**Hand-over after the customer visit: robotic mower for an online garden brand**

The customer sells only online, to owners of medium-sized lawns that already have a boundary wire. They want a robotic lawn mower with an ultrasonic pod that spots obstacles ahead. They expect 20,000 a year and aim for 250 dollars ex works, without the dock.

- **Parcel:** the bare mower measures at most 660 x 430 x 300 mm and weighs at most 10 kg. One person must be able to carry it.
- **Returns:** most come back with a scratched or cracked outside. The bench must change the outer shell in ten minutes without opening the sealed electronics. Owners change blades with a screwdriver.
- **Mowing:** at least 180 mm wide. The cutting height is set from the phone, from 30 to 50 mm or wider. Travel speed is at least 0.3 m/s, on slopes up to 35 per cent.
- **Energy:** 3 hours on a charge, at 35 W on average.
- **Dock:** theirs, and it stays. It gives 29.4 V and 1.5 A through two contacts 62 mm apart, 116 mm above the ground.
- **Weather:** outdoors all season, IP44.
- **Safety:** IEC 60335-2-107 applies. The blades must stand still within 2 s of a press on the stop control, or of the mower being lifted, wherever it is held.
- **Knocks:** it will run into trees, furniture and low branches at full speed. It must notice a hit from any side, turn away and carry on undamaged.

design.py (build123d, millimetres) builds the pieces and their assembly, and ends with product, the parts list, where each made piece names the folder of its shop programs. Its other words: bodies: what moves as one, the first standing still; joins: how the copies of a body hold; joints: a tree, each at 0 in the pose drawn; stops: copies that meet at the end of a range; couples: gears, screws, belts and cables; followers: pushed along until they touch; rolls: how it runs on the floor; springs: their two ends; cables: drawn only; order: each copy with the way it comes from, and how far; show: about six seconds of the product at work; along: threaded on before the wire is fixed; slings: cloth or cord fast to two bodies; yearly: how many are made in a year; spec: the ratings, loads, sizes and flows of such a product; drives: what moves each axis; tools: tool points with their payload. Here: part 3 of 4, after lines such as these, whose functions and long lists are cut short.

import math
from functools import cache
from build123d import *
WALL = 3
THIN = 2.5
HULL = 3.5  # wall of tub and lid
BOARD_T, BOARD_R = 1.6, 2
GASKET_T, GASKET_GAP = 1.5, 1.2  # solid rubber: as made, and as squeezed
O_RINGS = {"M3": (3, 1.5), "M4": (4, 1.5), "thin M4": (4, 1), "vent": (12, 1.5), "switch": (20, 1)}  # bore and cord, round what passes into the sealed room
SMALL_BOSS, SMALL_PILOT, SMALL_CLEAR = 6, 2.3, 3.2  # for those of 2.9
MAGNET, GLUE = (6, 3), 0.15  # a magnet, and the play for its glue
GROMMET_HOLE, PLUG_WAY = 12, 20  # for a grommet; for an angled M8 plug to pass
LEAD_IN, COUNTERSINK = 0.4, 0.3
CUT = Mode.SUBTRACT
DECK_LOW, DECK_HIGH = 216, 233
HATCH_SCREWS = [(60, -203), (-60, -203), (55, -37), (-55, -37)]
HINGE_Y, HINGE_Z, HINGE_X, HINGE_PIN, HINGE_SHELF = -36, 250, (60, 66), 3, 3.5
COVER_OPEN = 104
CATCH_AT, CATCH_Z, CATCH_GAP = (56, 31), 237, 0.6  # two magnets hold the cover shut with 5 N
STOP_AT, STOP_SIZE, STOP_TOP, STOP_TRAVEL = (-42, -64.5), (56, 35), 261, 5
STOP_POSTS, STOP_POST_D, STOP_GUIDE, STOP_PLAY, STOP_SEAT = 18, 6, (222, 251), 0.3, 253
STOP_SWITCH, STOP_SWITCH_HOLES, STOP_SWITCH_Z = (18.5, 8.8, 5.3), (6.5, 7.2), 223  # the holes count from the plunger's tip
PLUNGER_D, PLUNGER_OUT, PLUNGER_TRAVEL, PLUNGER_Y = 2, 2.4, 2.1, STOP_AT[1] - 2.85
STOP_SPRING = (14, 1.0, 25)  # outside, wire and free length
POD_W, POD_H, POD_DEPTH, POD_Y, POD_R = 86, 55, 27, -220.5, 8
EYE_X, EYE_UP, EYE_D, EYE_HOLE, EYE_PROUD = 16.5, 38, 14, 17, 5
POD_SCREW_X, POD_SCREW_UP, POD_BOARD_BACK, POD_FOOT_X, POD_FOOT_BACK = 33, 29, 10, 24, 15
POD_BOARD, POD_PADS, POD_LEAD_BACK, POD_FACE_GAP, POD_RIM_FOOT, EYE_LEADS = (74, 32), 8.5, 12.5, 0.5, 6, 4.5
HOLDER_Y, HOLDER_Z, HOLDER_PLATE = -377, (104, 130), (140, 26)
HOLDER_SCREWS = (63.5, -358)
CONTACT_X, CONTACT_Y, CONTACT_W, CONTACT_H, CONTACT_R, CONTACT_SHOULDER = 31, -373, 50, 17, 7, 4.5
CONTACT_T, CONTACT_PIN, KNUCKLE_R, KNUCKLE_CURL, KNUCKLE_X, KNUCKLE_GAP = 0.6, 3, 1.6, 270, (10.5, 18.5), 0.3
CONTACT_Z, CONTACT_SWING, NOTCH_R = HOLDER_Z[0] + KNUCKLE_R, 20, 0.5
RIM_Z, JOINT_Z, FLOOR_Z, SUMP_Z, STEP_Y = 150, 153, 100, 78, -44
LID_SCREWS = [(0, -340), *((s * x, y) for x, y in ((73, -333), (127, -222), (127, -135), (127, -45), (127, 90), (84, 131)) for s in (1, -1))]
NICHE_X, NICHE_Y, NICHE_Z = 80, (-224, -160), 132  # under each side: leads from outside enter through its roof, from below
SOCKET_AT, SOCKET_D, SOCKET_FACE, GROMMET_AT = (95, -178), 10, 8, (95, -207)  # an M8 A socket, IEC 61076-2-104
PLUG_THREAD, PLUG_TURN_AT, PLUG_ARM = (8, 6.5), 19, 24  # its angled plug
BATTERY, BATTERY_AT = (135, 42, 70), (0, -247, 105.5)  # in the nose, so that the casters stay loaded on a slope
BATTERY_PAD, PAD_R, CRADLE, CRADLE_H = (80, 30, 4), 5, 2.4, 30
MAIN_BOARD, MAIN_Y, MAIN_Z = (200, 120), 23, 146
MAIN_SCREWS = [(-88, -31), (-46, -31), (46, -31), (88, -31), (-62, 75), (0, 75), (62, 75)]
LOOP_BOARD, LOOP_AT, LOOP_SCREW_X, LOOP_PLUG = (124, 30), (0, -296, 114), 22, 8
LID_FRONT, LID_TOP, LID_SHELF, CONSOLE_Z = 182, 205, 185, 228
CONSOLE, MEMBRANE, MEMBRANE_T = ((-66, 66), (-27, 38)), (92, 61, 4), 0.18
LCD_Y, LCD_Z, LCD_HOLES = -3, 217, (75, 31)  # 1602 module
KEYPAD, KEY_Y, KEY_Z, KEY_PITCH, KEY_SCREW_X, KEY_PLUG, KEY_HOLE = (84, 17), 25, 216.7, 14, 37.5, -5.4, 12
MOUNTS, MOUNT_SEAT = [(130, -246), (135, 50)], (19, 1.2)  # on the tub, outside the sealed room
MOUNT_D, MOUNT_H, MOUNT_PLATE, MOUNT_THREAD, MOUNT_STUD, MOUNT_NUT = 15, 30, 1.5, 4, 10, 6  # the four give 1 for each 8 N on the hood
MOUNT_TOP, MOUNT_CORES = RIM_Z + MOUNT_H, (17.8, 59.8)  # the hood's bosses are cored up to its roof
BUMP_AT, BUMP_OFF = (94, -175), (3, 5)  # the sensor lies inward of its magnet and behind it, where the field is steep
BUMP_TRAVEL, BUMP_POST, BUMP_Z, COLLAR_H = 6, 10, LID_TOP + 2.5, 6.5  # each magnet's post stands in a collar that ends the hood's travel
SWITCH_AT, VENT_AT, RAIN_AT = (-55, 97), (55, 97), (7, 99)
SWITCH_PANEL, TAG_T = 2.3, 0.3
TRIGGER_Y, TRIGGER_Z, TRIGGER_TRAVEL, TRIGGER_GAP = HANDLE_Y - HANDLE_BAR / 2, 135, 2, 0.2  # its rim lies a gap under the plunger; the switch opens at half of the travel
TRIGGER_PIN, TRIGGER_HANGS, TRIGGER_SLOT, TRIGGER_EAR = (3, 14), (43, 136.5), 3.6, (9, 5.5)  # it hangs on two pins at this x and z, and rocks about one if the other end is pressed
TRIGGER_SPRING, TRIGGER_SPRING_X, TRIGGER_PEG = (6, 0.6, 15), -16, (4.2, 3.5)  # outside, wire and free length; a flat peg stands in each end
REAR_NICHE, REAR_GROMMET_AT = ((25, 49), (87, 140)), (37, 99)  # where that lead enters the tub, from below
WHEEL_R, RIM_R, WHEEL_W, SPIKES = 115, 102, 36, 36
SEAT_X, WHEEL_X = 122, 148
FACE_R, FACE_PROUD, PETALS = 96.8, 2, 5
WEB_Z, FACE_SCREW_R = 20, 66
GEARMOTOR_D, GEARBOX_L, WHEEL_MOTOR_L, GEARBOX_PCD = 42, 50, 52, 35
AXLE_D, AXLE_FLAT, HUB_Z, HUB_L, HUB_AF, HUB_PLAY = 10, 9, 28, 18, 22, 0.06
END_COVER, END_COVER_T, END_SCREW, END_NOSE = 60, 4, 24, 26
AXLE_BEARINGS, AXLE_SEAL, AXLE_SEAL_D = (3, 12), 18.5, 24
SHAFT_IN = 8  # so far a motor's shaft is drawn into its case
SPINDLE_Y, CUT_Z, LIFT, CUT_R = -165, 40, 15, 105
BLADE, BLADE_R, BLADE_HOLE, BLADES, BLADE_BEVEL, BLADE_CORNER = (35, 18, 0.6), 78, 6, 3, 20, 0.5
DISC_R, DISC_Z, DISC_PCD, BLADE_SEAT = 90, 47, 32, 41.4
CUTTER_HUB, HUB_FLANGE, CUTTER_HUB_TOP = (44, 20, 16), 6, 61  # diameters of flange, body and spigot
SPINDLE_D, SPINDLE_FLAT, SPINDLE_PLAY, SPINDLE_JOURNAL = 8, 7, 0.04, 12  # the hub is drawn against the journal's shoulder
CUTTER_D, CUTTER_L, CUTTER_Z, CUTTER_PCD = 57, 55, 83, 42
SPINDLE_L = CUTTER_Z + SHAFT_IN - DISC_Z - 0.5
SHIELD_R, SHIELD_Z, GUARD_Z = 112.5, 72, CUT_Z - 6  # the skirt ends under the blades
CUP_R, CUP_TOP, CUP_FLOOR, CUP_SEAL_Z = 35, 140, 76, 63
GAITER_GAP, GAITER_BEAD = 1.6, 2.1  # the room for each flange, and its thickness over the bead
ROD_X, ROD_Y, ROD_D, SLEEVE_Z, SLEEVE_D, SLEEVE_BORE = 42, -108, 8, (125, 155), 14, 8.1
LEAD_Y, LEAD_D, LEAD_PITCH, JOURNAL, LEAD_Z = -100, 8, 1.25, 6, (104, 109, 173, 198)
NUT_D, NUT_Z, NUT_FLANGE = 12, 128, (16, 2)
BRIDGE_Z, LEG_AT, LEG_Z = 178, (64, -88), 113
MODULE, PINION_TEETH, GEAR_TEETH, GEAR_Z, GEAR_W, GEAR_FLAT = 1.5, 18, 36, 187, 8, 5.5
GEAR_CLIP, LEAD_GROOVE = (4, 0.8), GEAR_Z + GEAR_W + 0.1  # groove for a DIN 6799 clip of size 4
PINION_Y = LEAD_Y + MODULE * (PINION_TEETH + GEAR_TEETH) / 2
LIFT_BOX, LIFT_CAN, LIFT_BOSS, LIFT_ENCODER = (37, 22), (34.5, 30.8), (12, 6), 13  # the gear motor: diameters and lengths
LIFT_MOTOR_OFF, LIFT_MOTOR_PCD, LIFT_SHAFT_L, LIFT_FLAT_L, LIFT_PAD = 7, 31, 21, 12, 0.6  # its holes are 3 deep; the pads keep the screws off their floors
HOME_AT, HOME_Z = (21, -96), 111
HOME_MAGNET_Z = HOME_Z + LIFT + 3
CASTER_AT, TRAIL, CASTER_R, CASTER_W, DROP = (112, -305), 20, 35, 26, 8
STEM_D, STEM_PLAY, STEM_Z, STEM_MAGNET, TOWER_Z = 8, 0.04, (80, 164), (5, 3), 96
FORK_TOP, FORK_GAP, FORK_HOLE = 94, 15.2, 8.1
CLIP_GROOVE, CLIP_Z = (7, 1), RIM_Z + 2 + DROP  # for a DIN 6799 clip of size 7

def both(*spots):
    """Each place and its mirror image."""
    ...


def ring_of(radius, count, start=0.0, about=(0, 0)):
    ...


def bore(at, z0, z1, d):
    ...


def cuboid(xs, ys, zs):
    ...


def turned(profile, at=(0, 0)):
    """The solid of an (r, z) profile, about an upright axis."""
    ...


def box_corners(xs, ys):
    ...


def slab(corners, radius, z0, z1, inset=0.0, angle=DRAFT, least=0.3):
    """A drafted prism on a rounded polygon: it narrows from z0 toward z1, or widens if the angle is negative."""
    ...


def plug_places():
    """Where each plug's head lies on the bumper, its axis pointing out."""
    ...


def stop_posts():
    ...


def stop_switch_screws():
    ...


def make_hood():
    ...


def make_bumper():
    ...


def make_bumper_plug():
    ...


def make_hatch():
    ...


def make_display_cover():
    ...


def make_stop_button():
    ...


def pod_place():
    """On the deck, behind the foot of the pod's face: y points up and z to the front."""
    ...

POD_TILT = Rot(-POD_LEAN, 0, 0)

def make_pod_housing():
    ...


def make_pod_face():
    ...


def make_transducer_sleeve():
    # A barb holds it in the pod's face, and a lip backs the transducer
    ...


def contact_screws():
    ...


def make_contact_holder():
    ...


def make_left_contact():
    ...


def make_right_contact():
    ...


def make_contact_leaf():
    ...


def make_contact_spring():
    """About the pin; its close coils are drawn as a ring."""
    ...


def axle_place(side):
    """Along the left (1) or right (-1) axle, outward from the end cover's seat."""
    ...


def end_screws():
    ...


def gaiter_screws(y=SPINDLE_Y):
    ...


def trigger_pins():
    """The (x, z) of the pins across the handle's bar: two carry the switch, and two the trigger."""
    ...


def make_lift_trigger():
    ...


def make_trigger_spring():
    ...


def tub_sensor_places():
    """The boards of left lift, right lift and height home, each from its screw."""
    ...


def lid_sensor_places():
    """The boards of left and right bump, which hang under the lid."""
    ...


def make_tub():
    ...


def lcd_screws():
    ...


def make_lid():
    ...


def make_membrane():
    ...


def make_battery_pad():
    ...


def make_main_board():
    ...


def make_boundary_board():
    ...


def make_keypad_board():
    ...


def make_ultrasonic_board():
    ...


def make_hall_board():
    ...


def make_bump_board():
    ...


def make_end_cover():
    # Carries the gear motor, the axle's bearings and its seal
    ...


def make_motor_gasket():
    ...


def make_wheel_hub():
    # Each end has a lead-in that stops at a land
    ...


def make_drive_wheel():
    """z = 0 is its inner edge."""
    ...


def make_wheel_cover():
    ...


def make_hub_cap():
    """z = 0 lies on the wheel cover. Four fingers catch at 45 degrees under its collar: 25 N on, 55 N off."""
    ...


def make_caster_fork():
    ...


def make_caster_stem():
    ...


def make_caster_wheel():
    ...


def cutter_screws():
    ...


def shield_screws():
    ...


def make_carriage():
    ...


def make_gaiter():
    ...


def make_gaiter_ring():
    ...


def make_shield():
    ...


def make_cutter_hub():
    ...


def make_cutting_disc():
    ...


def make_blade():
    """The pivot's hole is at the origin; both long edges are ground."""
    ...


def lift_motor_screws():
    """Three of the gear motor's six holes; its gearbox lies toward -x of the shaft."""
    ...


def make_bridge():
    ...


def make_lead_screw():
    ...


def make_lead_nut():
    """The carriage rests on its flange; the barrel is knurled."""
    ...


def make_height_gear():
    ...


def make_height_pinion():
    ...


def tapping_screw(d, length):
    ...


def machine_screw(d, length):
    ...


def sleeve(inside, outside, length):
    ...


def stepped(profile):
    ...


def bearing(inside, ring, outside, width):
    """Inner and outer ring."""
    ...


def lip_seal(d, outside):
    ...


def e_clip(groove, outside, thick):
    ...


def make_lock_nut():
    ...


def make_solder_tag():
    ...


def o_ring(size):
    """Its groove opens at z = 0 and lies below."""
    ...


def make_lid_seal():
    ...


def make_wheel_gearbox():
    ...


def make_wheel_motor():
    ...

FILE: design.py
def motor_shaft(journal, d, over_flat, length, flat, tapped):
    """Along z from its inner end; from flat on it is turned to d and flatted, and its end is tapped. Each step has a lead-in for the seal's lip."""
    j, r, lead = journal / 2, d / 2, 2 * LEAD_IN
    step = [(j, flat - lead), (j - lead, flat), (r, flat)] if journal > d else []
    with BuildPart() as shaft:
        add(turned([(0, 0), (j, 0), *step, (r, length - lead), (r - lead, length), (0, length)]))
        add([cuboid((over_flat - r, d), (-d, d), (flat, length)), bore((0, 0), length, length - 12, tapped)], mode=CUT)
    return shaft.part


def make_cutter_motor():
    r, top = CUTTER_D / 2, CUTTER_Z + CUTTER_L
    with BuildPart() as motor:
        add(turned([(SPINDLE_JOURNAL / 2 + 0.1, CUTTER_Z - 2), (11, CUTTER_Z - 2), (11, CUTTER_Z), (r, CUTTER_Z), (r, top - 1.5), (r - 1.5, top), (12, top), (11, top + 4), (0, top + 4), (0, CUTTER_Z + SHAFT_IN), (SPINDLE_JOURNAL / 2 + 0.1, CUTTER_Z + SHAFT_IN)]))
        add([bore(at, CUTTER_Z, CUTTER_Z + 8, 4) for at in cutter_screws()], mode=CUT)
    return motor.part


def make_lift_motor():
    """Its front lies on z = 0, the gearbox toward -y of the shaft."""
    end, hanging = -LIFT_BOX[1] - LIFT_CAN[1], (Align.CENTER, Align.CENTER, Align.MAX)
    with BuildPart() as motor:
        with Locations((0, -LIFT_MOTOR_OFF, 0)):
            Cylinder(LIFT_BOX[0] / 2, 3, align=hanging)
            Cylinder(LIFT_BOX[0] / 2 - 0.3, LIFT_BOX[1], align=hanging)
            with Locations((0, 0, 1 - LIFT_BOX[1])):
                Cylinder(LIFT_BOX[0] / 2, 1, align=hanging)
            with Locations((0, 0, -LIFT_BOX[1])):
                Cylinder(LIFT_CAN[0] / 2, LIFT_CAN[1], align=hanging)
            with PolarLocations(LIFT_MOTOR_PCD / 2, 6, 30):
                Cylinder(1.5, 6, mode=CUT)
        fillet(motor.edges().filter_by(GeomType.CIRCLE).group_by(Axis.Z)[0], 2)
        add(bore((0, 0), 0, LIFT_BOSS[1], LIFT_BOSS[0]))
        Cylinder(JOURNAL / 2 + 0.03, 2 * LIFT_BOSS[1], mode=CUT)
        with Locations((0, -LIFT_MOTOR_OFF, end)):
            Cylinder(5, 2.5, align=hanging)  # rear bearing
            with Locations((-11, 0, 0), (11, 0, 0)):
                Box(0.5, 3, 6, align=hanging)  # terminals
        with Locations((0, -LIFT_MOTOR_OFF, end - 2.5)):  # the encoder's board, magnet and plug
            Cylinder(LIFT_CAN[0] / 2 - 1, 1.6, align=hanging)
            Cylinder(7, LIFT_ENCODER - 2.5, align=hanging)
            with Locations((0, -11, 0)):
                Box(15, 6, 7, align=hanging)
    return motor.part


def make_lift_shaft():
    with BuildPart() as shaft:
        add(bore((0, 0), 0.1 - LIFT_BOSS[1], LIFT_SHAFT_L, JOURNAL))
        chamfer(shaft.edges().group_by(Axis.Z)[-1], 0.5)
        add(cuboid((-JOURNAL, JOURNAL), (GEAR_FLAT - JOURNAL / 2, JOURNAL), (LIFT_SHAFT_L - LIFT_FLAT_L, LIFT_SHAFT_L)), mode=CUT)
    return shaft.part


def make_flanged_bush():
    with BuildPart() as bush:
        add(turned([(4, -10), (6, -10), (6, 0), (8, 0), (8, 2), (4, 2)]))
        rims = bush.edges().filter_by(GeomType.CIRCLE).group_by(Axis.Z)
        chamfer(rims[0] + rims[-1], 0.4)
    return bush.part


def make_grommet():
    with BuildPart() as grommet:
        with Locations((0, 0, 1), (0, 0, -WALL - 1)):
            Cylinder(8, 2)
        fillet(grommet.edges(), 0.8)
        add(bore((0, 0), 0, -WALL, GROMMET_HOLE))
        add(bore((0, 0), 0, -WALL - 2, 8), mode=CUT)
        add(bore((0, 0), 2, 0, 3), mode=CUT)  # the skin is pierced, and closes round the cable
    return grommet.part


def make_battery():
    with BuildPart() as pack:
        Box(*BATTERY, align=(Align.CENTER, Align.CENTER, Align.MIN))
        fillet(pack.edges().filter_by(Axis.Z), 9)
    return pack.part


def make_lcd():
    with BuildPart() as lcd:
        with BuildSketch():
            Rectangle(80, 36)
            with GridLocations(*LCD_HOLES, 2, 2):
                Circle(1.25, mode=CUT)
        extrude(amount=-BOARD_T)
        with BuildSketch():
            Rectangle(71.3, 24.3)
        extrude(amount=7.6)
        # The backpack: pin row, board, trimmer and the pins of its plug
        add([cuboid((-33.3, 7.4), (14.2, 16.8), (-4.1, -BOARD_T)), cuboid((-33.8, 7.9), (-1.8, 17.4), (-5.7, -4.1))])
        add([cuboid((-23, -16), (0, 7), (-10.5, -5.7)), cuboid((-41.4, -31), (2.7, 12.9), (-8.2, -5.7))])
    return lcd.part


def mount_parts():
    """A hood mount, standing on z = 0: the tapped plate at its foot, its rubber, and the plate with the stud."""
    plate, thread, bush, head = MOUNT_D / 2 - 0.3, MOUNT_THREAD / 2, 0.78 * MOUNT_THREAD, MOUNT_H - MOUNT_PLATE
    tip = MOUNT_H + MOUNT_STUD
    return (
        stepped([(thread, 0), (plate, 0), (plate, MOUNT_PLATE), (bush, MOUNT_PLATE), (bush, MOUNT_NUT + 1), (0, MOUNT_NUT + 1), (0, MOUNT_NUT), (thread, MOUNT_NUT)]),
        stepped([(bush, MOUNT_PLATE), (MOUNT_D / 2, MOUNT_PLATE), (MOUNT_D / 2, head), (0, head), (0, MOUNT_NUT + 1), (bush, MOUNT_NUT + 1)]),
        stepped([(0, head), (plate, head), (plate, MOUNT_H), (thread, MOUNT_H), (thread, tip - 0.5), (thread - 0.5, tip), (0, tip)]),
    )


def make_socket():
    """Its flange, with a seal in it, lies on the panel's inner face at z = 0."""
    r, mate = SOCKET_D / 2, PLUG_THREAD[0] / 2
    return stepped([(0, -10), (2.2, -10), (2.2, -7), (r, -7), (r, -2), (6.5, -2), (6.5, 0), (r, 0), (r, SOCKET_FACE - 0.4), (r - 0.4, SOCKET_FACE), (mate, SOCKET_FACE), (mate, 1), (2.7, 1), (2.7, SOCKET_FACE - 0.5), (0, SOCKET_FACE - 0.5)])


def make_socket_nut():
    with BuildPart() as nut:
        with BuildSketch():
            RegularPolygon(6, 6, major_radius=False)
            Circle(SOCKET_D / 2, mode=CUT)
        extrude(amount=2.5)
    return nut.part


def make_plug_ring():
    r, long = PLUG_THREAD[0] / 2, PLUG_THREAD[1]
    return stepped([(3.35, 0), (r - 0.4, 0), (r, 0.4), (r, long), (5, long), (5, 11), (3.35, 11)])


def make_plug_body():
    """Its arm points along +x."""
    with BuildPart() as body:
        add(turned([(2.8, 0.4), (3.25, 0.4), (3.25, 11.1), (6.25, 11.1), (6.25, PLUG_TURN_AT + 5.5), (5, PLUG_TURN_AT + 6.5), (0, PLUG_TURN_AT + 6.5), (0, 7), (2.8, 7)]))
        with BuildSketch(Plane.YZ), Locations((0, PLUG_TURN_AT)):
            Circle(5.5)
        extrude(amount=PLUG_ARM)
    return body.part


def make_stop_switch():
    """The plunger's tip is half the case's thickness below the origin and points along +y; the case hangs under z = 0."""
    (wide, deep, thick), (hole_x, hole_y) = STOP_SWITCH, STOP_SWITCH_HOLES
    with BuildPart() as case:
        add(slab(box_corners((-wide / 2, wide / 2), (-PLUNGER_OUT - deep, -PLUNGER_OUT)), 1, 0, -thick, angle=0))
        add([bore(at, 0, -thick, SMALL_CLEAR) for at in both((hole_x, -hole_y))], mode=CUT)
        add(Solid.make_cylinder(PLUNGER_D / 2 + 0.05, 2 * PLUNGER_OUT + PLUNGER_TRAVEL, Plane((0, 0, -thick / 2), z_dir=(0, -1, 0))), mode=CUT)
    return case.part


def make_stop_plunger():
    """Its tip is at the origin and points up."""
    with BuildPart() as plunger:
        add(bore((0, 0), 0, -2 * PLUNGER_OUT, PLUNGER_D))
        fillet(plunger.edges().group_by(Axis.Z)[-1], PLUNGER_D / 2 - 0.05)
    return plunger.part


def make_main_switch():
    with BuildPart() as switch:
        add(turned([(0, -14), (9.85, -14), (9.85, -8), (10.6, -SWITCH_PANEL - 0.4), (9.85, -SWITCH_PANEL), (9.85, 0), (12.5, 0), (12.5, 2), (11.3, 3), (9.4, 3), (8.6, 5), (0, 5.6)]))
        with Locations((0, 3.5, -18), (0, -3.5, -18)):
            Box(4.8, 0.8, 8)
    return switch.part


def make_stop_spring():
    return sleeve(STOP_SPRING[0] - 2 * STOP_SPRING[1], STOP_SPRING[0], STOP_SEAT - DECK_HIGH)


def down(at, z):
    """A screw with its head on top, at this level."""
    return Pos(at[0], at[1], z)


def up(at, z):
    """A screw driven from below."""
    return Pos(at[0], at[1], z) * Rot(180, 0, 0)


if __name__ == "__main__":
    axles = [axle_place(side) for side in (1, -1)]
    wheels = [place * Pos(0, 0, WHEEL_X - SEAT_X) for place in axles]
    casters = [Pos(x, y, 0) for x, y in both(CASTER_AT)]
    caster_axles = [Pos(x, y + TRAIL, CASTER_R) * Rot(0, math.copysign(90, -x), 0) for x, y in both(CASTER_AT)]
    spindle, lead, lift_motor = Pos(0, SPINDLE_Y, 0), Pos(0, LEAD_Y, 0), Pos(0, PINION_Y, BRIDGE_Z) * Rot(0, 0, -90)
    pod_face = pod_place() * POD_TILT
    pod_board = pod_face * Pos(0, POD_SCREW_UP, -POD_BOARD_BACK) * Rot(180, 0, 0)
    pivots = [spindle * Rot(0, 0, 360 * k / BLADES) * Pos(BLADE_R, 0, 0) for k in range(BLADES)]
    contacts = [Pos(*at) for at in both((CONTACT_X, CONTACT_Y, CONTACT_Z))]
    stop_switch = Pos(STOP_AT[0], PLUNGER_Y, STOP_SWITCH_Z)
    trigger_switch = Pos(0, TRIGGER_Y, TRIGGER_Z + TRIGGER_GAP) * Rot(-90, 0, 0)
    sockets = [Pos(x, y, NICHE_Z + WALL) * Rot(180, 0, turn) for (x, y), turn in zip(both(SOCKET_AT), (0, 180))]
    mated = Pos(0, 0, SOCKET_FACE - PLUG_THREAD[1])
    fork_side = FORK_GAP + 4
    sensors = tub_sensor_places() + lid_sensor_places()

    tiny_screw, small_screw, long_small_screw = tapping_screw(2.2, 6.5), tapping_screw(2.9, 9.5), tapping_screw(2.9, 13)
    short_screw, screw, long_screw = (tapping_screw(3.5, length) for length in (9.5, 13, 16))
    m3x6, m3x10, m4x8, m4x10, m4x12, m4x16, m5x12 = (machine_screw(*size) for size in ((3, 6), (3, 10), (4, 8), (4, 10), (4, 12), (4, 16), (5, 12)))
    axle_rings, lead_rings, caster_rings = bearing(10, 13.8, 22, 6), bearing(6, 8.2, 13, 5), bearing(8, 12.5, 22, 7)
    flanged_bush, grommet = make_flanged_bush(), make_grommet()
    magnet, small_magnet = sleeve(0, *MAGNET), sleeve(0, *STEM_MAGNET)
    insert = stepped([(2, 0), (2.5, 0), (2.5, -6), (2, -6)])
    clip, (mount_foot, mount_rubber, mount_head) = e_clip(7, 14, 0.9), mount_parts()
    rod = stepped([(0, 0), (3.2, 0), (4, 0.8), (4, 74.2), (3.2, 75), (0, 75)])
    hinge_pin = stepped([(0, 0), (1.2, 0), (1.55, 0.6), (1.55, 5), (1.5, 5.5), (1.5, 9.7), (1.2, 10), (0, 10)])
    trigger_pin = stepped([(0, 0), (1.2, 0), (1.55, 0.6), (1.55, 2.5), (1.5, TRIGGER_PIN[1] / 2), (1.5, TRIGGER_PIN[1] - 0.6), (1.1, TRIGGER_PIN[1]), (0, TRIGGER_PIN[1])])
    caster_axle = stepped([(0, -fork_side - 2), (6, -fork_side - 2), (6, -fork_side - 0.1), (3.99, -fork_side - 0.1), (3.99, fork_side + 0.1), (3.5, fork_side + 0.1), (3.5, fork_side + 1.1), (3.99, fork_side + 1.1), (3.6, fork_side + 3), (0, fork_side + 3)])
    blade_screw = stepped([(0, -2), (4, -2), (5, -1), (5, 0), (2.8, 0), (2.8, BLADE_SEAT - CUT_Z), (2, BLADE_SEAT - CUT_Z), (2, 8), (0, 8)]) - cuboid((-2.5, 2.5), (-0.5, 0.5), (-2, -0.7)) - cuboid((-0.5, 0.5), (-2.5, 2.5), (-2, -0.7))
    transducer = stepped([(0, -7), (EYE_D / 2, -7), (EYE_D / 2, EYE_PROUD - 0.6), (EYE_D / 2 - 0.6, EYE_PROUD), (0, EYE_PROUD)])
    vent = stepped([(0, -8), (5.2, -8), (6.5, -WALL - 0.5), (6.5, -WALL), (6, -WALL), (6, 0), (8.5, 0), (8.5, 4), (7, 5.5), (0, 5.5)])
    gearbox, wheel_motor, axle = make_wheel_gearbox(), make_wheel_motor(), motor_shaft(AXLE_D, AXLE_D, AXLE_FLAT, SHAFT_IN + HUB_Z + HUB_L, SHAFT_IN + HUB_Z, 5)
    end_cover, motor_gasket, axle_seal, hub = make_end_cover(), make_motor_gasket(), lip_seal(AXLE_D, AXLE_SEAL_D), make_wheel_hub()
    axle_spacer = sleeve(AXLE_D + 0.2, AXLE_D + 3, AXLE_BEARINGS[1] - AXLE_BEARINGS[0] - 6)
    wheel, wheel_cover, cap, wheel_washer = make_drive_wheel(), make_wheel_cover(), make_hub_cap(), sleeve(5.3, 15, 1.2)
    fork, stem, caster_wheel, spacer = make_caster_fork(), make_caster_stem(), make_caster_wheel(), sleeve(8.2, 12, 2)
    plug, eye_sleeve, blade = make_bumper_plug(), make_transducer_sleeve(), make_blade()
    contact_leaf, contact_spring, contact_pin = make_contact_leaf(), make_contact_spring(), sleeve(0, CONTACT_PIN, CONTACT_W)
    hall_board, bump_board, stop_washer, bearing_spacer = make_hall_board(), make_bump_board(), sleeve(3.2, 9, 0.8), sleeve(8.2, 12, CASTER_W - 14)
    lock_nut, tag, o_rings = make_lock_nut(), make_solder_tag(), {size: o_ring(size) for size in O_RINGS}
    socket, socket_nut, plug_ring, plug_body = make_socket(), make_socket_nut(), make_plug_ring(), make_plug_body()

    assembly = Compound(children=[
        Pos() * make_tub(),  # Tub-1
        Pos() * make_lid_seal(),  # Lid seal-1
        Pos() * make_lid(),  # Lid-1
        *[up(at, RIM_Z - WALL) * long_screw for at in LID_SCREWS],  # Lid screw
        Pos(0, sum(CONSOLE[1]) / 2, CONSOLE_Z) * make_membrane(),  # Membrane-1
        Pos(0, LCD_Y, LCD_Z) * Rot(0, 0, 180) * make_lcd(),  # LCD-1
        *[up(at, LCD_Z - BOARD_T) * tiny_screw for at in lcd_screws()],  # LCD screw
        Pos(0, KEY_Y, KEY_Z) * make_keypad_board(),  # Keypad board-1
        *[up(at, KEY_Z) * small_screw for at in both((KEY_SCREW_X, KEY_Y))],  # Keypad screw
        Pos(*SWITCH_AT, LID_SHELF) * make_main_switch(),  # Main switch-1
        down(SWITCH_AT, LID_SHELF) * o_rings["switch"],  # Switch seal-1
        Pos(*VENT_AT, LID_SHELF) * vent,  # Vent-1
        down(VENT_AT, LID_SHELF) * o_rings["vent"],  # Vent seal-1
        *[down(at, LID_SHELF) * o_rings["thin M4"] for at in both(RAIN_AT)],  # Rain seal
        *[down(at, LID_SHELF) * m4x10 for at in both(RAIN_AT)],  # Rain electrode
        *[up(at, LID_SHELF - HULL) * Rot(0, 0, 90) * tag for at in both(RAIN_AT)],  # Rain tag
        *[up(at, LID_SHELF - HULL - TAG_T) * lock_nut for at in both(RAIN_AT)],  # Rain nut
        *[up(at, z) * grommet for *at, z in (*both((*GROMMET_AT, NICHE_Z)), (0, POD_Y + POD_LEAD_BACK, DECK_LOW), (*REAR_GROMMET_AT, NICHE_Z))],  # Grommet
        Pos() * make_lift_trigger(),  # Lift trigger-1
        Pos(TRIGGER_SPRING_X, TRIGGER_Y, TRIGGER_Z) * make_trigger_spring(),  # Trigger spring-1
        trigger_switch * Pos(0, 0, STOP_SWITCH[2] / 2) * make_stop_switch(),  # Trigger switch-1
        trigger_switch * Rot(-90, 0, 0) * make_stop_plunger(),  # Trigger plunger-1
        *[Pos(x, TRIGGER_Y + TRIGGER_PIN[1] / 2, z) * Rot(90, 0, 0) * trigger_pin for x, z in trigger_pins()],  # Trigger pin
        *[place * socket for place in sockets],  # Hood socket
        *[place * Pos(0, 0, WALL) * socket_nut for place in sockets],  # Socket nut
        *[place * mated * plug_ring for place in sockets],  # Plug ring
        *[place * mated * plug_body for place in sockets],  # Hood plug
        Pos(0, MAIN_Y, MAIN_Z) * make_main_board(),  # Main board-1
        *[down(at, MAIN_Z + BOARD_T) * small_screw for at in MAIN_SCREWS],  # Main board screw
        Pos(*LOOP_AT) * make_boundary_board(),  # Boundary board-1
        *[down(at, LOOP_AT[2] + BOARD_T) * small_screw for at in both((LOOP_SCREW_X, LOOP_AT[1]))],  # Boundary board screw
        *[place * hall_board for place in sensors[:3]],  # Hall board
        *[place * bump_board for place in sensors[3:]],  # Bump board
        *[place * Pos(0, 0, BOARD_T) * small_screw for place in sensors],  # Sensor screw
        Pos(*BATTERY_AT) * make_battery(),  # Battery-1
        Pos(*BATTERY_AT[:2], LID_FRONT - HULL - BATTERY_PAD[2]) * make_battery_pad(),  # Battery pad-1
        Pos() * make_hood(),  # Hood-1
        *[up(at, MOUNT_TOP) * insert for at in both(*MOUNTS)],  # Hood insert
        *[down(at, RIM_Z) * mount_foot for at in both(*MOUNTS)],  # Mount foot
        *[down(at, RIM_Z) * mount_rubber for at in both(*MOUNTS)],  # Mount rubber
        *[down(at, RIM_Z) * mount_head for at in both(*MOUNTS)],  # Mount head
        *[up(at, RIM_Z - WALL) * m4x8 for at in both(*MOUNTS)],  # Mount screw
        *[Pos(*at) * magnet for at in (*both((*BUMP_AT, BUMP_Z)), (*CATCH_AT, CATCH_Z - MAGNET[1]), (*HOME_AT, HOME_MAGNET_Z), (*CATCH_AT, CATCH_Z + CATCH_GAP))],  # Magnet
        Pos() * make_bumper(),  # Bumper-1
        *[place * plug for place in plug_places()],  # Bumper plug
        Pos() * make_contact_holder(),  # Contact holder-1
        *[up(at, HOLDER_Z[1] - THIN) * screw for at in both(HOLDER_SCREWS)],  # Holder screw
        *[place * contact_leaf for place in contacts],  # Contact leaf
        *[up(at, HOLDER_Z[0] - CONTACT_T) * small_screw for at in contact_screws()],  # Contact screw
        *[place * Pos(-CONTACT_W / 2, 0, 0) * Rot(0, 90, 0) * contact_pin for place in contacts],  # Contact pin
        *[place * contact_spring for place in contacts],  # Contact spring
        contacts[0] * Rot(90, 0, 0) * make_left_contact(),  # Left contact-1
        contacts[1] * Rot(90, 0, 0) * make_right_contact(),  # Right contact-1
        Pos() * make_hatch(),  # Hatch-1
        *[up(at, z - WALL) * small_screw for at, z in zip(HATCH_SCREWS, (DECK_LOW, DECK_LOW, DECK_HIGH, DECK_HIGH))],  # Hatch screw
        Pos() * make_display_cover(),  # Display cover-1
        *[Pos(side * HINGE_X[0], HINGE_Y, HINGE_Z) * Rot(0, side * 90, 0) * hinge_pin for side in (1, -1)],  # Hinge pin
        Pos() * make_stop_button(),  # Stop button-1
        Pos(*STOP_AT, DECK_HIGH) * make_stop_spring(),  # Stop spring-1
        *[up(at, STOP_GUIDE[0]) * stop_washer for at in stop_posts()],  # Stop washer
        *[up(at, STOP_GUIDE[0] - 0.8) * small_screw for at in stop_posts()],  # Stop screw
        stop_switch * make_stop_switch(),  # Stop switch-1
        stop_switch * Pos(0, 0, -STOP_SWITCH[2] / 2) * Rot(-90, 0, 0) * make_stop_plunger(),  # Stop plunger-1
        *[up(at, STOP_SWITCH_Z - STOP_SWITCH[2]) * long_small_screw for at in stop_switch_screws()],  # Stop switch screw
        pod_place() * make_pod_housing(),  # Pod housing-1
        pod_face * make_pod_face(),  # Pod face-1
        *[pod_face * Pos(*at, WALL) * eye_sleeve for at in both((EYE_X, EYE_UP))],  # Transducer sleeve
        *[pod_face * Pos(*at, WALL) * transducer for at in both((EYE_X, EYE_UP))],  # Transducer
        pod_board * make_ultrasonic_board(),  # Ultrasonic board-1
        *[pod_board * Pos(x, 0, BOARD_T) * small_screw for x in (POD_SCREW_X, -POD_SCREW_X)],  # Pod screw
        *[up(at, DECK_LOW - WALL) * small_screw for at in both((POD_FOOT_X, POD_Y + POD_FOOT_BACK))],  # Pod foot screw
        *[place * end_cover for place in axles],  # End cover
        *[place * Pos(0, 0, -GASKET_T) * motor_gasket for place in axles],  # Motor gasket
        *[place * down(at, END_COVER_T) * screw for place in axles for at in end_screws()],  # End cover screw
        *[place * gearbox for place in axles],  # Wheel gearbox
        *[place * wheel_motor for place in axles],  # Wheel motor
        *[place * Pos(0, 0, -SHAFT_IN) * axle for place in axles],  # Wheel shaft
        *[place * down(at, END_COVER_T) * m3x10 for place in axles for at in ring_of(GEARBOX_PCD / 2, 4)],  # Gearbox screw
        *[place * up(at, 0) * o_rings["M3"] for place in axles for at in ring_of(GEARBOX_PCD / 2, 4)],  # Gearbox screw seal
        *[place * Pos(0, 0, z) * axle_rings[0] for place in axles for z in AXLE_BEARINGS],  # Axle bearing inner
        *[place * Pos(0, 0, z) * axle_rings[1] for place in axles for z in AXLE_BEARINGS],  # Axle bearing outer
        *[place * Pos(0, 0, AXLE_BEARINGS[0] + 6) * axle_spacer for place in axles],  # Axle spacer
        *[place * up((0, 0), AXLE_SEAL + 7) * axle_seal for place in axles],  # Axle seal
        *[place * Pos(0, 0, HUB_Z) * hub for place in axles],  # Wheel hub
        *[place * wheel for place in wheels],  # Drive wheel
        *[place * Pos(0, 0, WEB_Z + WALL) * wheel_washer for place in wheels],  # Wheel washer
        *[place * Pos(0, 0, WEB_Z + WALL + 1.2) * m5x12 for place in wheels],  # Wheel screw
        *[place * Pos(0, 0, WHEEL_W) * wheel_cover for place in wheels],  # Wheel cover
        *[place * up(at, WEB_Z) * small_screw for place in wheels for at in ring_of(FACE_SCREW_R, PETALS)],  # Wheel cover screw
        *[place * Pos(0, 0, WHEEL_W + FACE_PROUD) * cap for place in wheels],  # Hub cap
        *[place * way * flanged_bush for way in (up((0, 0), TOWER_Z), down((0, 0), RIM_Z)) for place in casters],  # Caster bush
        *[place * fork for place in casters],  # Caster fork
        *[place * stem for place in casters],  # Caster stem
        *[place * Pos(0, 0, STEM_Z[1] - STEM_MAGNET[1]) * small_magnet for place in casters],  # Stem magnet
        *[place * Pos(0, 0, CLIP_Z) * clip for place in casters],  # Stem clip
        *[place * caster_wheel for place in caster_axles],  # Caster wheel
        *[place * Pos(0, 0, z) * caster_rings[0] for place in caster_axles for z in (-CASTER_W / 2, CASTER_W / 2 - 7)],  # Caster bearing inner
        *[place * Pos(0, 0, z) * caster_rings[1] for place in caster_axles for z in (-CASTER_W / 2, CASTER_W / 2 - 7)],  # Caster bearing outer
        *[place * Pos(0, 0, z) * spacer for place in caster_axles for z in (-CASTER_W / 2 - 2, CASTER_W / 2)],  # Caster spacer
        *[place * Pos(0, 0, 7 - CASTER_W / 2) * bearing_spacer for place in caster_axles],  # Bearing spacer
        *[place * caster_axle for place in caster_axles],  # Caster axle
        *[place * Pos(0, 0, fork_side + 0.15) * clip for place in caster_axles],  # Axle clip
        spindle * make_carriage(),  # Carriage-1
        *[Pos(*at, FLOOR_Z + WALL) * rod for at in both((ROD_X, ROD_Y))],  # Guide rod
        spindle * make_cutter_motor(),  # Cutter motor-1
        spindle * up((0, 0), CUTTER_Z + SHAFT_IN) * motor_shaft(SPINDLE_JOURNAL, SPINDLE_D, SPINDLE_FLAT, SPINDLE_L, CUTTER_Z + SHAFT_IN - CUTTER_HUB_TOP, 4),  # Cutter shaft-1
        spindle * Pos(0, 0, CUP_SEAL_Z + 0.3) * lip_seal(SPINDLE_JOURNAL, 22),  # Cutter seal-1
        spindle * make_gaiter(),  # Gaiter-1
        spindle * make_gaiter_ring(),  # Gaiter ring-1
        *[up(at, FLOOR_Z - GAITER_GAP - THIN) * screw for at in gaiter_screws()],  # Gaiter screw
        spindle * make_shield(),  # Shield-1
        *[spindle * up(at, SHIELD_Z - THIN) * short_screw for at in shield_screws()],  # Shield screw
        *[spindle * up(at, SHIELD_Z) * m4x16 for at in cutter_screws()],  # Cutter motor screw
        *[spindle * down(at, CUTTER_Z) * o_rings["M4"] for at in cutter_screws()],  # Cutter screw seal
        spindle * make_cutter_hub(),  # Cutter hub-1
        spindle * up((0, 0), DISC_Z) * sleeve(4.3, 12, 1),  # Hub washer-1
        spindle * up((0, 0), DISC_Z - 1) * m4x12,  # Hub screw-1
        spindle * make_cutting_disc(),  # Cutting disc-1
        *[spindle * up(at, DISC_Z) * m4x8 for at in ring_of(DISC_PCD / 2, 4, 45)],  # Disc screw
        *[place * up((0, 0), BLADE_SEAT) * insert for place in pivots],  # Blade insert
        *[place * Pos(0, 0, CUT_Z) * blade for place in pivots],  # Blade
        *[place * Pos(0, 0, CUT_Z) * blade_screw for place in pivots],  # Blade screw
        lead * make_lead_screw(),  # Lead screw-1

        lead * make_lead_nut(),  # Lead nut-1
        *[lead * Pos(0, 0, z) * lead_rings[0] for z in (LEAD_Z[0], LEAD_Z[2])],  # Lead bearing inner
        *[lead * Pos(0, 0, z) * lead_rings[1] for z in (LEAD_Z[0], LEAD_Z[2])],  # Lead bearing outer
        Pos() * make_bridge(),  # Bridge-1
        *[down(at, LEG_Z + WALL) * screw for at in both(LEG_AT)],  # Bridge screw
        lift_motor * make_lift_motor(),  # Height motor-1
        lift_motor * make_lift_shaft(),  # Height motor shaft-1
        *[down(at, BRIDGE_Z + WALL + LIFT_PAD) * m3x6 for at in lift_motor_screws()],  # Height motor screw
        lead * Pos(0, 0, GEAR_Z) * make_height_gear(),  # Height gear-1
        lead * Pos(0, 0, LEAD_GROOVE) * e_clip(4, 9, 0.7),  # Gear clip-1
        Pos(0, PINION_Y, GEAR_Z) * make_height_pinion(),  # Height pinion-1
    ])


def named(piece, *numbers):
    return [f"{piece}-{n}" for n in numbers]


def first(piece, count):
    return named(piece, *range(1, count + 1))


def share(piece, each, k):
    """The k-th set (from 1) of a piece's copies, each to a set."""
    return named(piece, *range((k - 1) * each + 1, k * each + 1))


def made(name, material, finish, **more):
    return {name: {"folder": name.lower().replace(" ", "_"), "material": material, "finish": finish, **more}}


def bought(what, *names, **more):
    return {name: {"bought": what, **more} for name in names}


def tapped(d, spots, z0, z1, male=False):
    pitch = {3: 0.5, 4: 0.7, 5: 0.8, 8: LEAD_PITCH}[d]
    return [{"male": male, "d": d, "pitch": pitch, "from": [x, y, z0], "to": [x, y, z1]} for x, y in spots]


def fine_thread(d, z0, z1, male=False):
    return [{"male": male, "d": d, "pitch": 1, "from": [0, 0, z0], "to": [0, 0, z1]}]


def put(copies, way=None, travel=30):
    copies = [copies] if isinstance(copies, str) else copies
    return {"put": copies, "from": list(way), "travel": travel} if way else {"put": copies}


def built_aside(name, way, travel, *steps):
    return [{"group": name, "steps": list(steps)}, put("@" + name, way, travel)]


def rings(bearing_name, *numbers):
    return [f"{bearing_name} {ring}-{n}" for n in numbers for ring in ("inner", "outer")]


ABOVE, BELOW, FRONT, REAR, LEFT, RIGHT = (0, 0, 1), (0, 0, -1), (0, -1, 0), (0, 1, 0), (1, 0, 0), (-1, 0, 0)
SIDES = (("left", 1, 1), ("right", 2, -1))
GLOSS, MATT, GREY = "#0b0d12 plastic", "#2b2c2e plastic", "#3a3d42 plastic"
GEARMOTOR = "brushless planetary gear motor 42 mm, 24 V 15 W, 100:1, 30 rpm, 3 N m, with Hall sensors"
CUTTER_MOTOR = "brushless motor 57 mm, 24 V 40 W, 3000 rpm, 0.13 N m, with Hall sensors"
LIFT_MOTOR = "gear motor 37 mm, 24 V, 200 rpm, 0.18 N m, encoder"
MOUNT = "rubber buffer mount 15 x 30 M4, 45 Shore A, stud 10 mm and tapped hole"
M8_SOCKET, M8_PLUG = "circular connector M8 A, 4 pins, panel, rear mount, 30 V, 3 A", "circular cable plug M8 A, 4 pins, angled, 30 V, 3 A"
MICROSWITCH = "sealed microswitch IP67 with leads, normally closed, pin plunger for cams, opens at 0.8 of 2.1 mm"
END_LEAD_MICROSWITCH = "sealed microswitch IP67 with leads at one end, normally closed, pin plunger, opens at 0.8 of 2.1 mm"
AXLE_BEARING, CASTER_BEARING, LEAD_BEARING = "ball bearing 6900-2RS, 10 x 22 x 6", "ball bearing 608-2RS, 8 x 22 x 7", "ball bearing 686-2RS, 6 x 13 x 5"
AXIS = [(0, 0)]

pieces = {
    **made("Hood", "ASA", GLOSS), **made("Hatch", "ASA", GLOSS), **made("Display cover", "PC", "#15181d plastic"),
    **made("Bumper", "TPE", MATT), **made("Bumper plug", "PA6", MATT), **made("Stop button", "ASA", "#e8432c plastic"),
    **made("Stop spring", "stainless steel 304", "steel"), **made("Pod housing", "ASA", MATT), **made("Pod face", "ASA", MATT),
    **made("Transducer sleeve", "rubber EPDM", "black rubber"), **made("Contact holder", "PA6-GF30", "black plastic"),
    **made("Left contact", "brass C260", "nickel"), **made("Right contact", "brass C260", "nickel"), **made("Contact leaf", "brass C260", "nickel"),
    **made("Contact spring", "stainless steel 304", "steel"), **made("Tub", "PC-ABS", GREY), **made("Lid", "ASA", GREY),
    **made("Lift trigger", "ASA", GREY), **made("Trigger spring", "stainless steel 304", "steel"),
    **made("Membrane", "PET", "clear"), **made("Battery pad", "foam", "black foam"),
    **made("End cover", "PA6-GF30", "black plastic"), **made("Motor gasket", "rubber EPDM", "black rubber"),
    **made("Wheel hub", "sintered steel", "zinc steel"), **made("Drive wheel", "PA6-GF30", "#1d1e1f plastic"),
    **made("Wheel cover", "ASA", "#1d1e1f plastic"), **made("Hub cap", "PP", "#1d1e1f plastic"),
    **made("Caster fork", "PA6-GF30", "black plastic"), **made("Caster stem", "stainless steel 304", "steel"), **made("Caster wheel", "PA6", MATT),
    **made("Carriage", "PA6-GF30", "black plastic"), **made("Gaiter", "rubber EPDM", "black rubber"), **made("Gaiter ring", "PA6-GF30", "black plastic"),
    **made("Shield", "PA6-GF30", MATT), **made("Cutting disc", "PA6-GF30", "black plastic"), **made("Blade", "stainless steel 420", "steel"),
    **made("Cutter hub", "aluminium 6061-T6", "aluminium", threads=tapped(4, ring_of(DISC_PCD / 2, 4, 45), DISC_Z + WALL, DISC_Z + WALL + HUB_FLANGE)),
    **made("Lead screw", "stainless steel 303", "steel", threads=tapped(LEAD_D, AXIS, LEAD_Z[1], LEAD_Z[2], True)),
    **made("Lead nut", "brass C360", "brass", threads=tapped(LEAD_D, AXIS, NUT_Z - NUT_FLANGE[1], CUP_TOP)),
    **made("Bridge", "PA6-GF30", "black plastic"), **made("Height gear", "acetal (POM)", "white plastic"), **made("Height pinion", "PA6", "white plastic"),
    **made("Main board", "FR4", "green"), **made("Boundary board", "FR4", "green"), **made("Keypad board", "FR4", "green"),
    **made("Ultrasonic board", "FR4", "green"), **made("Hall board", "FR4", "green"), **made("Bump board", "FR4", "green"),
    **bought(GEARMOTOR, "Wheel gearbox", material="steel", finish="steel", grams=350, threads=tapped(3, ring_of(GEARBOX_PCD / 2, 4), 0, -8)),
    **bought(GEARMOTOR, "Wheel motor", material="steel", finish="zinc steel", grams=330),
    **bought(GEARMOTOR, "Wheel shaft", material="steel C45", finish="steel", grams=30, threads=tapped(5, AXIS, SHAFT_IN + HUB_Z + HUB_L, SHAFT_IN + HUB_Z + HUB_L - 12)),
    **bought(CUTTER_MOTOR, "Cutter motor", material="steel", finish="zinc steel", grams=600, threads=tapped(4, cutter_screws(), CUTTER_Z, CUTTER_Z + 8)),
    **bought(CUTTER_MOTOR, "Cutter shaft", material="steel C45", finish="steel", grams=30, threads=tapped(4, AXIS, SPINDLE_L, SPINDLE_L - 12)),
    **bought(LIFT_MOTOR, "Height motor", material="steel", finish="zinc steel", grams=165, threads=tapped(3, ring_of(LIFT_MOTOR_PCD / 2, 6, 30, (0, -LIFT_MOTOR_OFF)), 0, -3)),
    **bought(LIFT_MOTOR, "Height motor shaft", material="steel", finish="steel", grams=7),
    **bought("lithium-ion battery pack 7S2P 18650, 25.2 V 4.4 Ah, with protection board and thermistor", "Battery", material="cells in a PVC sleeve", finish="#1f5fc4 plastic", grams=750),
    **bought("LCD module with I2C backpack 1602, 16 x 2, 80 x 36, 5 V", "LCD", material="glass-filled epoxy board", finish="#9db8b0 plastic", grams=38),
    **bought("sealed ultrasonic transducer 40 kHz, 14 mm", "Transducer", material="aluminium", finish="#77787a paint", grams=4),
    **bought("round rocker switch, hole 20, on-off, 10 A 250 V, with silicone boot", "Main switch", material="PA6", finish="black plastic", grams=6),
    **bought("snap-in membrane vent for a 12 mm hole", "Vent", material="PA6", finish="black plastic", grams=2),
    **bought("rubber grommet, blind, for a 12 mm hole, 12 x 8, 3 mm panel", "Grommet", material="rubber", finish="black rubber", grams=1, flexible=True),
    **bought(M8_SOCKET, "Hood socket", material="nickel-plated brass", finish="nickel", grams=6, threads=[*fine_thread(SOCKET_D, 0, SOCKET_FACE, True), *fine_thread(PLUG_THREAD[0], SOCKET_FACE, 1)]),
    **bought("thin nut M10 x 1, 12 across flats, for an M8 socket", "Socket nut", material="nickel-plated brass", finish="nickel", grams=1, threads=fine_thread(SOCKET_D, 0, 2.5)),
    **bought(M8_PLUG, "Plug ring", material="nickel-plated brass", finish="nickel", grams=2.5, threads=fine_thread(PLUG_THREAD[0], PLUG_THREAD[1], 0, True)),
    **bought(M8_PLUG, "Hood plug", material="PA6", finish="black plastic", grams=6),
    **bought(MICROSWITCH, "Stop switch", material="PBT", finish="black plastic", grams=2), **bought(MICROSWITCH, "Stop plunger", material="acetal (POM)", finish="white plastic", grams=0.02),
    **bought(END_LEAD_MICROSWITCH, "Trigger switch", material="PBT", finish="black plastic", grams=2), **bought(END_LEAD_MICROSWITCH, "Trigger plunger", material="acetal (POM)", finish="white plastic", grams=0.02),
    **bought("silicone sponge cord 4 x 4, cut and bonded into a ring", "Lid seal", material="silicone foam", finish="grey foam", grams=9),
    **bought(MOUNT, "Mount foot", material="zinc steel", finish="zinc steel", grams=2.6, threads=tapped(MOUNT_THREAD, AXIS, 0, MOUNT_NUT)),
    **bought(MOUNT, "Mount head", material="zinc steel", finish="zinc steel", grams=2.9, threads=tapped(MOUNT_THREAD, AXIS, MOUNT_H, MOUNT_H + MOUNT_STUD, True)),
    **bought(MOUNT, "Mount rubber", material="rubber, 45 shore a", finish="black rubber", grams=5.2, flexible=True),
    **bought("rotary shaft seal 10 x 24 x 7, type AS, nbr", "Axle seal", material="rubber NBR", finish="black rubber", grams=5.5),
    **bought("rotary shaft seal 12 x 22 x 7, type AS, nbr", "Cutter seal", material="rubber NBR", finish="black rubber", grams=5),
    **bought("flanged sintered bush 8 x 12 x 12, flange 16 x 2", "Caster bush", material="sintered bronze", finish="bronze", grams=6.1),
    **bought("grooved clevis pin 8 x 41, stainless", "Caster axle", material="stainless steel 304", finish="steel", grams=18),
    **bought("spacer sleeve 8.2 x 12 x 12", "Bearing spacer", material="stainless steel 304", finish="steel", grams=5.7),
    **bought("spacer sleeve 10.2 x 13 x 3", "Axle spacer", material="stainless steel 304", finish="steel", grams=1.2),
    **bought("spacer sleeve 8.2 x 12 x 2", "Caster spacer", material="stainless steel 304", finish="steel", grams=1),
    **bought("mower blade shoulder screw M4 x 8, shoulder 5.6", "Blade screw", material="stainless steel 304", finish="steel", grams=2, threads=tapped(4, AXIS, BLADE_SEAT - CUT_Z, 8, True)),
    **bought("large washer ISO 7093 M5", "Wheel washer", material="stainless steel 304", finish="steel", grams=1.5),
    **bought("large washer ISO 7093 M4", "Hub washer", material="stainless steel 304", finish="steel", grams=0.8),
    **bought("large washer ISO 7093 M3", "Stop washer", material="stainless steel 304", finish="steel", grams=0.4),
    **bought("grooved pin 3 x 10, half length, stainless, ISO 8745", "Hinge pin", material="stainless steel 304", finish="steel", grams=0.6),
    **bought("grooved pin 3 x 14, half length, stainless, ISO 8745", "Trigger pin", material="stainless steel 304", finish="steel", grams=0.8),
    **bought(AXLE_BEARING, "Axle bearing inner", material="steel", finish="steel", grams=2.5), **bought(AXLE_BEARING, "Axle bearing outer", material="steel", finish="steel", grams=7),
    **bought(CASTER_BEARING, "Caster bearing inner", material="steel", finish="steel", grams=3), **bought(CASTER_BEARING, "Caster bearing outer", material="steel", finish="steel", grams=9),
    **bought(LEAD_BEARING, "Lead bearing inner", material="steel", finish="steel", grams=0.8), **bought(LEAD_BEARING, "Lead bearing outer", material="steel", finish="steel", grams=1.9),
    **bought("solder tag M4, straight", "Rain tag", material="tinned brass", finish="tin", grams=0.147),
    **bought("ORING 3x1.5", "Gearbox screw seal"), **bought("ORING 4x1.5", "Cutter screw seal"), **bought("ORING 4x1", "Rain seal"), **bought("ORING 12x1.5", "Vent seal"), **bought("ORING 20x1", "Switch seal"),
    **bought("ISO2338 8x75", "Guide rod"), **bought("ISO2338 3x50", "Contact pin", material="stainless steel 304", finish="steel"),
    **bought("DIN6799 7", "Stem clip", "Axle clip", material="stainless steel 304", finish="steel"), **bought("DIN6799 4", "Gear clip"),
    **bought("MAGNET 6x3", "Magnet"), **bought("MAGNET 5x3", "Stem magnet"), **bought("INSERT M4x6", "Hood insert", "Blade insert"),
    **bought("TAPPING 2.2x6.5", "LCD screw"), **bought("TAPPING 2.9x13", "Stop switch screw"), **bought("TAPPING 3.5x9.5", "Shield screw"),
    **bought("TAPPING 2.9x9.5", "Main board screw", "Boundary board screw", "Keypad screw", "Sensor screw", "Contact screw", "Hatch screw", "Stop screw", "Pod screw", "Pod foot screw", "Wheel cover screw"),
    **bought("TAPPING 3.5x13", "Holder screw", "End cover screw", "Gaiter screw", "Bridge screw"), **bought("TAPPING 3.5x16", "Lid screw"),
    **bought("ISO10511 M4", "Rain nut"),
    **bought("ISO7045 M4x10", "Rain electrode", material="stainless steel 304", finish="steel"),
    # These have a locking patch, as have the blade screws and the mounts' upper studs
    **bought("ISO7045 M3x6", "Height motor screw"), **bought("ISO7045 M3x10", "Gearbox screw"),
    **bought("ISO7045 M4x8", "Disc screw", "Mount screw"), **bought("ISO7045 M4x12", "Hub screw"), **bought("ISO7045 M4x16", "Cutter motor screw"), **bought("ISO7045 M5x12", "Wheel screw"),
}

bodies = {
    "chassis": ["Tub-1"],
    "hood": [
        "Hood-1", "Bumper-1", "Hatch-1", "Contact holder-1", "Pod housing-1", "Pod face-1", "Ultrasonic board-1", "Grommet-3", "Stop switch-1", *first("Magnet", 3),
        *(copy for piece in ("Hood insert", "Mount head", "Bumper plug", "Hatch screw", "Contact screw") for copy in first(piece, 4)),
        *(copy for piece in ("Holder screw", "Contact leaf", "Contact pin", "Hinge pin", "Transducer sleeve", "Transducer", "Pod screw", "Pod foot screw", "Stop switch screw") for copy in first(piece, 2)),
    ],
    "carriage": ["Carriage-1", "Lead nut-1", "Magnet-4", "Cutter motor-1", "Cutter seal-1", "Shield-1", *first("Shield screw", 4), *first("Cutter motor screw", 4), *first("Cutter screw seal", 4)],
    "disc": ["Cutter shaft-1", "Cutter hub-1", "Hub washer-1", "Hub screw-1", "Cutting disc-1", *first("Disc screw", 4), *first("Blade insert", BLADES), *first("Blade screw", BLADES)],
    **{f"blade {k}": [f"Blade-{k}"] for k in range(1, BLADES + 1)},
    "lead screw": ["Lead screw-1", *first("Lead bearing inner", 2), "Height gear-1", "Gear clip-1"],
    "pinion": ["Height motor shaft-1", "Height pinion-1"],
    "stop button": ["Stop button-1", *first("Stop washer", 2), *first("Stop screw", 2)],
    "stop plunger": ["Stop plunger-1"],
    "lift trigger": ["Lift trigger-1"],
    "trigger plunger": ["Trigger plunger-1"],
    "display cover": ["Display cover-1", "Magnet-5"],
}
joints = [
    {"name": "height", "type": "slide", "on": "chassis", "moves": "carriage", "at": [0, LEAD_Y, CUP_TOP], "axis": ABOVE, "range": [-LIFT, LIFT]},
    {"name": "lead screw", "type": "hinge", "on": "chassis", "moves": "lead screw", "at": [0, LEAD_Y, GEAR_Z], "axis": ABOVE},
    {"name": "pinion", "type": "hinge", "on": "chassis", "moves": "pinion", "at": [0, PINION_Y, GEAR_Z], "axis": ABOVE},
    {"name": "spindle", "type": "hinge", "on": "carriage", "moves": "disc", "at": [0, SPINDLE_Y, CUTTER_Z], "axis": ABOVE},
    *({"name": f"blade {k}", "type": "hinge", "on": "disc", "moves": f"blade {k}", "at": [x, y, CUT_Z], "axis": ABOVE} for k, (x, y) in enumerate(ring_of(BLADE_R, BLADES, 0, (0, SPINDLE_Y)), 1)),
    # The hood gives as far sideways as it does to front and rear
    {"name": "bump", "type": "slide", "on": "chassis", "moves": "hood", "at": [*MOUNTS[0], MOUNT_TOP], "axis": REAR, "range": [-BUMP_TRAVEL, BUMP_TRAVEL]},
    {"name": "stop", "type": "slide", "on": "hood", "moves": "stop button", "at": [*STOP_AT, DECK_HIGH], "axis": BELOW, "range": [0, STOP_TRAVEL]},
    {"name": "stop switch", "type": "slide", "on": "hood", "moves": "stop plunger", "at": [STOP_AT[0], PLUNGER_Y, STOP_SWITCH_Z - STOP_SWITCH[2] / 2], "axis": FRONT, "range": [0, PLUNGER_TRAVEL]},
    {"name": "lift trigger", "type": "slide", "on": "chassis", "moves": "lift trigger", "at": [0, TRIGGER_Y, TRIGGER_Z], "axis": ABOVE, "range": [0, TRIGGER_TRAVEL]},
    {"name": "trigger switch", "type": "slide", "on": "chassis", "moves": "trigger plunger", "at": [0, TRIGGER_Y, TRIGGER_Z + TRIGGER_GAP], "axis": ABOVE, "range": [0, PLUNGER_TRAVEL]},
    {"name": "display cover", "type": "hinge", "on": "hood", "moves": "display cover", "at": [0, HINGE_Y, HINGE_Z], "axis": [1, 0, 0], "range": [0, COVER_OPEN], "holds_by": "hand"},
]
joins = [
    ["Membrane-1", "Lid-1", "glue"], ["Main switch-1", "Lid-1", "snap"], ["Vent-1", "Lid-1", "snap"], ["Battery pad-1", "Lid-1", "glue"],
    *([copy, "Tub-1", "snap"] for copy in named("Grommet", 1, 2, 4)), ["Grommet-3", "Pod housing-1", "snap"], ["Pod face-1", "Pod housing-1", "glue"],
    *([copy, "Hood-1", "press"] for copy in first("Hood insert", 4)), *([copy, "Hood-1", "glue"] for copy in first("Magnet", 3)), *([copy, "Hood-1", "snap"] for copy in first("Bumper plug", 4)),
    ["Magnet-5", "Display cover-1", "glue"], ["Magnet-4", "Carriage-1", "glue"], *([copy, "Hatch-1", "press"] for copy in first("Hinge pin", 2)),
    *([copy, "Tub-1", "press"] for copy in (*first("Caster bush", 4), *first("Trigger pin", 4), "Lead bearing outer-1")), ["Lead bearing outer-2", "Bridge-1", "press"],
    *([copy, "Lead screw-1", "press"] for copy in first("Lead bearing inner", 2)), ["Gear clip-1", "Lead screw-1", "snap"], ["Height pinion-1", "Height motor shaft-1", "press"],
    *([copy, "Carriage-1", "press"] for copy in ("Lead nut-1", "Cutter seal-1")),
    *([copy, "Cutting disc-1", "press"] for copy in first("Blade insert", BLADES)),
]
for side, k, sign in SIDES:
    x, y = sign * CASTER_AT[0], CASTER_AT[1]
    bodies[f"{side} wheel"] = [*(f"{piece}-{k}" for piece in ("Wheel shaft", "Axle spacer", "Wheel hub", "Drive wheel", "Wheel washer", "Wheel screw", "Wheel cover", "Hub cap")), *share("Axle bearing inner", 2, k), *share("Wheel cover screw", PETALS, k)]
    bodies[f"{side} caster"] = [*(f"{piece}-{k}" for piece in ("Caster fork", "Caster stem", "Stem magnet", "Stem clip", "Caster axle", "Axle clip", "Bearing spacer")), *share("Caster spacer", 2, k), *share("Caster bearing inner", 2, k)]
    bodies[f"{side} caster wheel"] = [f"Caster wheel-{k}", *share("Caster bearing outer", 2, k)]
    bodies[f"{side} contact"] = [f"{side.title()} contact-1"]
    joints += [
        {"name": f"{side} contact", "type": "hinge", "on": "hood", "moves": f"{side} contact", "at": [sign * CONTACT_X, CONTACT_Y, CONTACT_Z], "axis": RIGHT, "range": [0, CONTACT_SWING]},
        {"name": f"{side} wheel", "type": "hinge", "on": "chassis", "moves": f"{side} wheel", "at": [sign * WHEEL_X, 0, WHEEL_R], "axis": [1, 0, 0]},
        {"name": f"{side} caster", "type": "turn-slide", "on": "chassis", "moves": f"{side} caster", "at": [x, y, TOWER_Z], "axis": BELOW, "range": {"slide": [0, DROP], "turn": [-180, 180]}, "lifted": True, "holds_by": "load"},
        {"name": f"{side} caster wheel", "type": "hinge", "on": f"{side} caster", "moves": f"{side} caster wheel", "at": [x, y + TRAIL, CASTER_R], "axis": [1, 0, 0]},
    ]
    joins += [
        *([copy, f"End cover-{k}", "press"] for copy in (*share("Axle bearing outer", 2, k), f"Axle seal-{k}")), *([copy, f"Wheel shaft-{k}", "press"] for copy in share("Axle bearing inner", 2, k)),
        [f"Hub cap-{k}", f"Wheel cover-{k}", "snap"], [f"Caster stem-{k}", f"Caster fork-{k}", "press"], [f"Stem magnet-{k}", f"Caster stem-{k}", "glue"],
        [f"Stem clip-{k}", f"Caster stem-{k}", "snap"], [f"Axle clip-{k}", f"Caster axle-{k}", "snap"], *([copy, f"Caster wheel-{k}", "press"] for copy in share("Caster bearing outer", 2, k)),
        [f"Transducer sleeve-{k}", "Pod face-1", "press"], [f"Transducer-{k}", f"Transducer sleeve-{k}", "press"],
    ]


def drive_steps(side, k, sign):
    out, inward = (sign, 0, 0), (-sign, 0, 0)
    return [
        *built_aside(f"{side} drive", out, 115, put(f"End cover-{k}"), put(rings("Axle bearing", 2 * k - 1), inward), put(f"Axle spacer-{k}", out), put(rings("Axle bearing", 2 * k), out),
                     put(share("Gearbox screw seal", 4, k), inward), put([f"Wheel gearbox-{k}", f"Wheel motor-{k}", f"Wheel shaft-{k}"], inward, 55), put(share("Gearbox screw", 4, k), out),
                     put(f"Axle seal-{k}", out), put(f"Motor gasket-{k}", inward, 110)),
        put(share("End cover screw", 4, k), out),
    ]


def caster_steps(side, k, sign):
    out, inward = (sign, 0, 0), (-sign, 0, 0)
    wheel = built_aside(f"{side} caster wheel", BELOW, 50, put(f"Caster wheel-{k}"), put(rings("Caster bearing", 2 * k - 1), out), put(f"Bearing spacer-{k}", inward), put(rings("Caster bearing", 2 * k), inward))
    return [
        *built_aside(f"{side} caster", BELOW, 75, put(f"Caster fork-{k}"), put(f"Caster stem-{k}", ABOVE), put(f"Stem magnet-{k}", ABOVE), *wheel,
                     put(share("Caster spacer", 2, k), BELOW, 40), put(f"Caster axle-{k}", out, 50), put(f"Axle clip-{k}", (0, 0, -sign), 20)),
        put(f"Stem clip-{k}", (-1, 0, 0), 12),
    ]


def wheel_steps(side, k, sign):
    out, inward = (sign, 0, 0), (-sign, 0, 0)
    return [
        put(f"Wheel hub-{k}", out, 50),
        *built_aside(f"{side} wheel", out, 50, put(f"Drive wheel-{k}"), put(f"Wheel cover-{k}", out), put(share("Wheel cover screw", PETALS, k), inward)),
        put(f"Wheel washer-{k}", out), put(f"Wheel screw-{k}", out), put(f"Hub cap-{k}", out),
    ]


def contact_steps(side, k, sign):
    return built_aside(f"{side} contact", BELOW, 30, put(f"Contact leaf-{k}"), put(f"Contact spring-{k}", ABOVE, 15), put(f"{side.title()} contact-1", FRONT, 15), put(f"Contact pin-{k}", (sign, 0, 0), 55))


def on_pod_face(x, high, back):
    """The place of a point behind the pod's face."""
    return tuple(round(v, 2) for v in (pod_place() * POD_TILT * Pos(x, high, -back)).position)


POD_AHEAD = tuple(Plane(pod_place() * POD_TILT).z_dir)
POD_BEHIND = tuple(-v for v in POD_AHEAD)
hood_steps = [
    put("Hood-1"), put(first("Hood insert", 4) + first("Magnet", 2), BELOW), put("Magnet-3", ABOVE), put("Bumper-1", FRONT, 290),
    *(put(f"Bumper plug-{k}", tuple(Plane(place).z_dir), 15) for k, place in enumerate(plug_places(), 1)),
    *built_aside("contacts", BELOW, 75, put("Contact holder-1"), *(step for side in SIDES for step in contact_steps(*side)), put(first("Contact screw", 4), BELOW)), put(first("Holder screw", 2), BELOW),
    *built_aside("hatch", ABOVE, 60, put("Hatch-1"), *built_aside("cover", ABOVE, 30, put("Display cover-1"), put("Magnet-5", BELOW)), put("Hinge pin-1", (1, 0, 0), 15), put("Hinge pin-2", (-1, 0, 0), 15)),
    put(first("Hatch screw", 4), BELOW),
    *built_aside("pod", ABOVE, 30, put("Pod face-1"), put(first("Transducer sleeve", 2), POD_AHEAD), put(first("Transducer", 2), POD_AHEAD), put("Ultrasonic board-1", POD_BEHIND), put(first("Pod screw", 2), POD_BEHIND),
                 put("Pod housing-1", POD_BEHIND), put("Grommet-3", BELOW)),
    put(first("Pod foot screw", 2), BELOW), put("Stop spring-1", ABOVE), put("Stop button-1", ABOVE, 55), put(first("Stop washer", 2), BELOW), put(first("Stop screw", 2), BELOW),
    put(["Stop switch-1", "Stop plunger-1"], BELOW), put(first("Stop switch screw", 2), BELOW),
    *(put([f"Mount foot-{k}", f"Mount rubber-{k}", f"Mount head-{k}"], BELOW) for k in range(1, 5)),
]
lid_steps = [
    put("Lid-1"), put("Membrane-1", ABOVE), put("LCD-1", BELOW, 80), put("Keypad board-1", BELOW, 80), put(first("LCD screw", 4) + first("Keypad screw", 2), BELOW),
    put(["Battery pad-1", *first("Bump board", 2)], BELOW, 60), put(named("Sensor screw", 4, 5), BELOW),
    put(["Switch seal-1", "Vent seal-1", *first("Rain seal", 2)], ABOVE), put(["Main switch-1", "Vent-1", *first("Rain electrode", 2)], ABOVE), put(first("Rain tag", 2), BELOW), put(first("Rain nut", 2), BELOW),
]
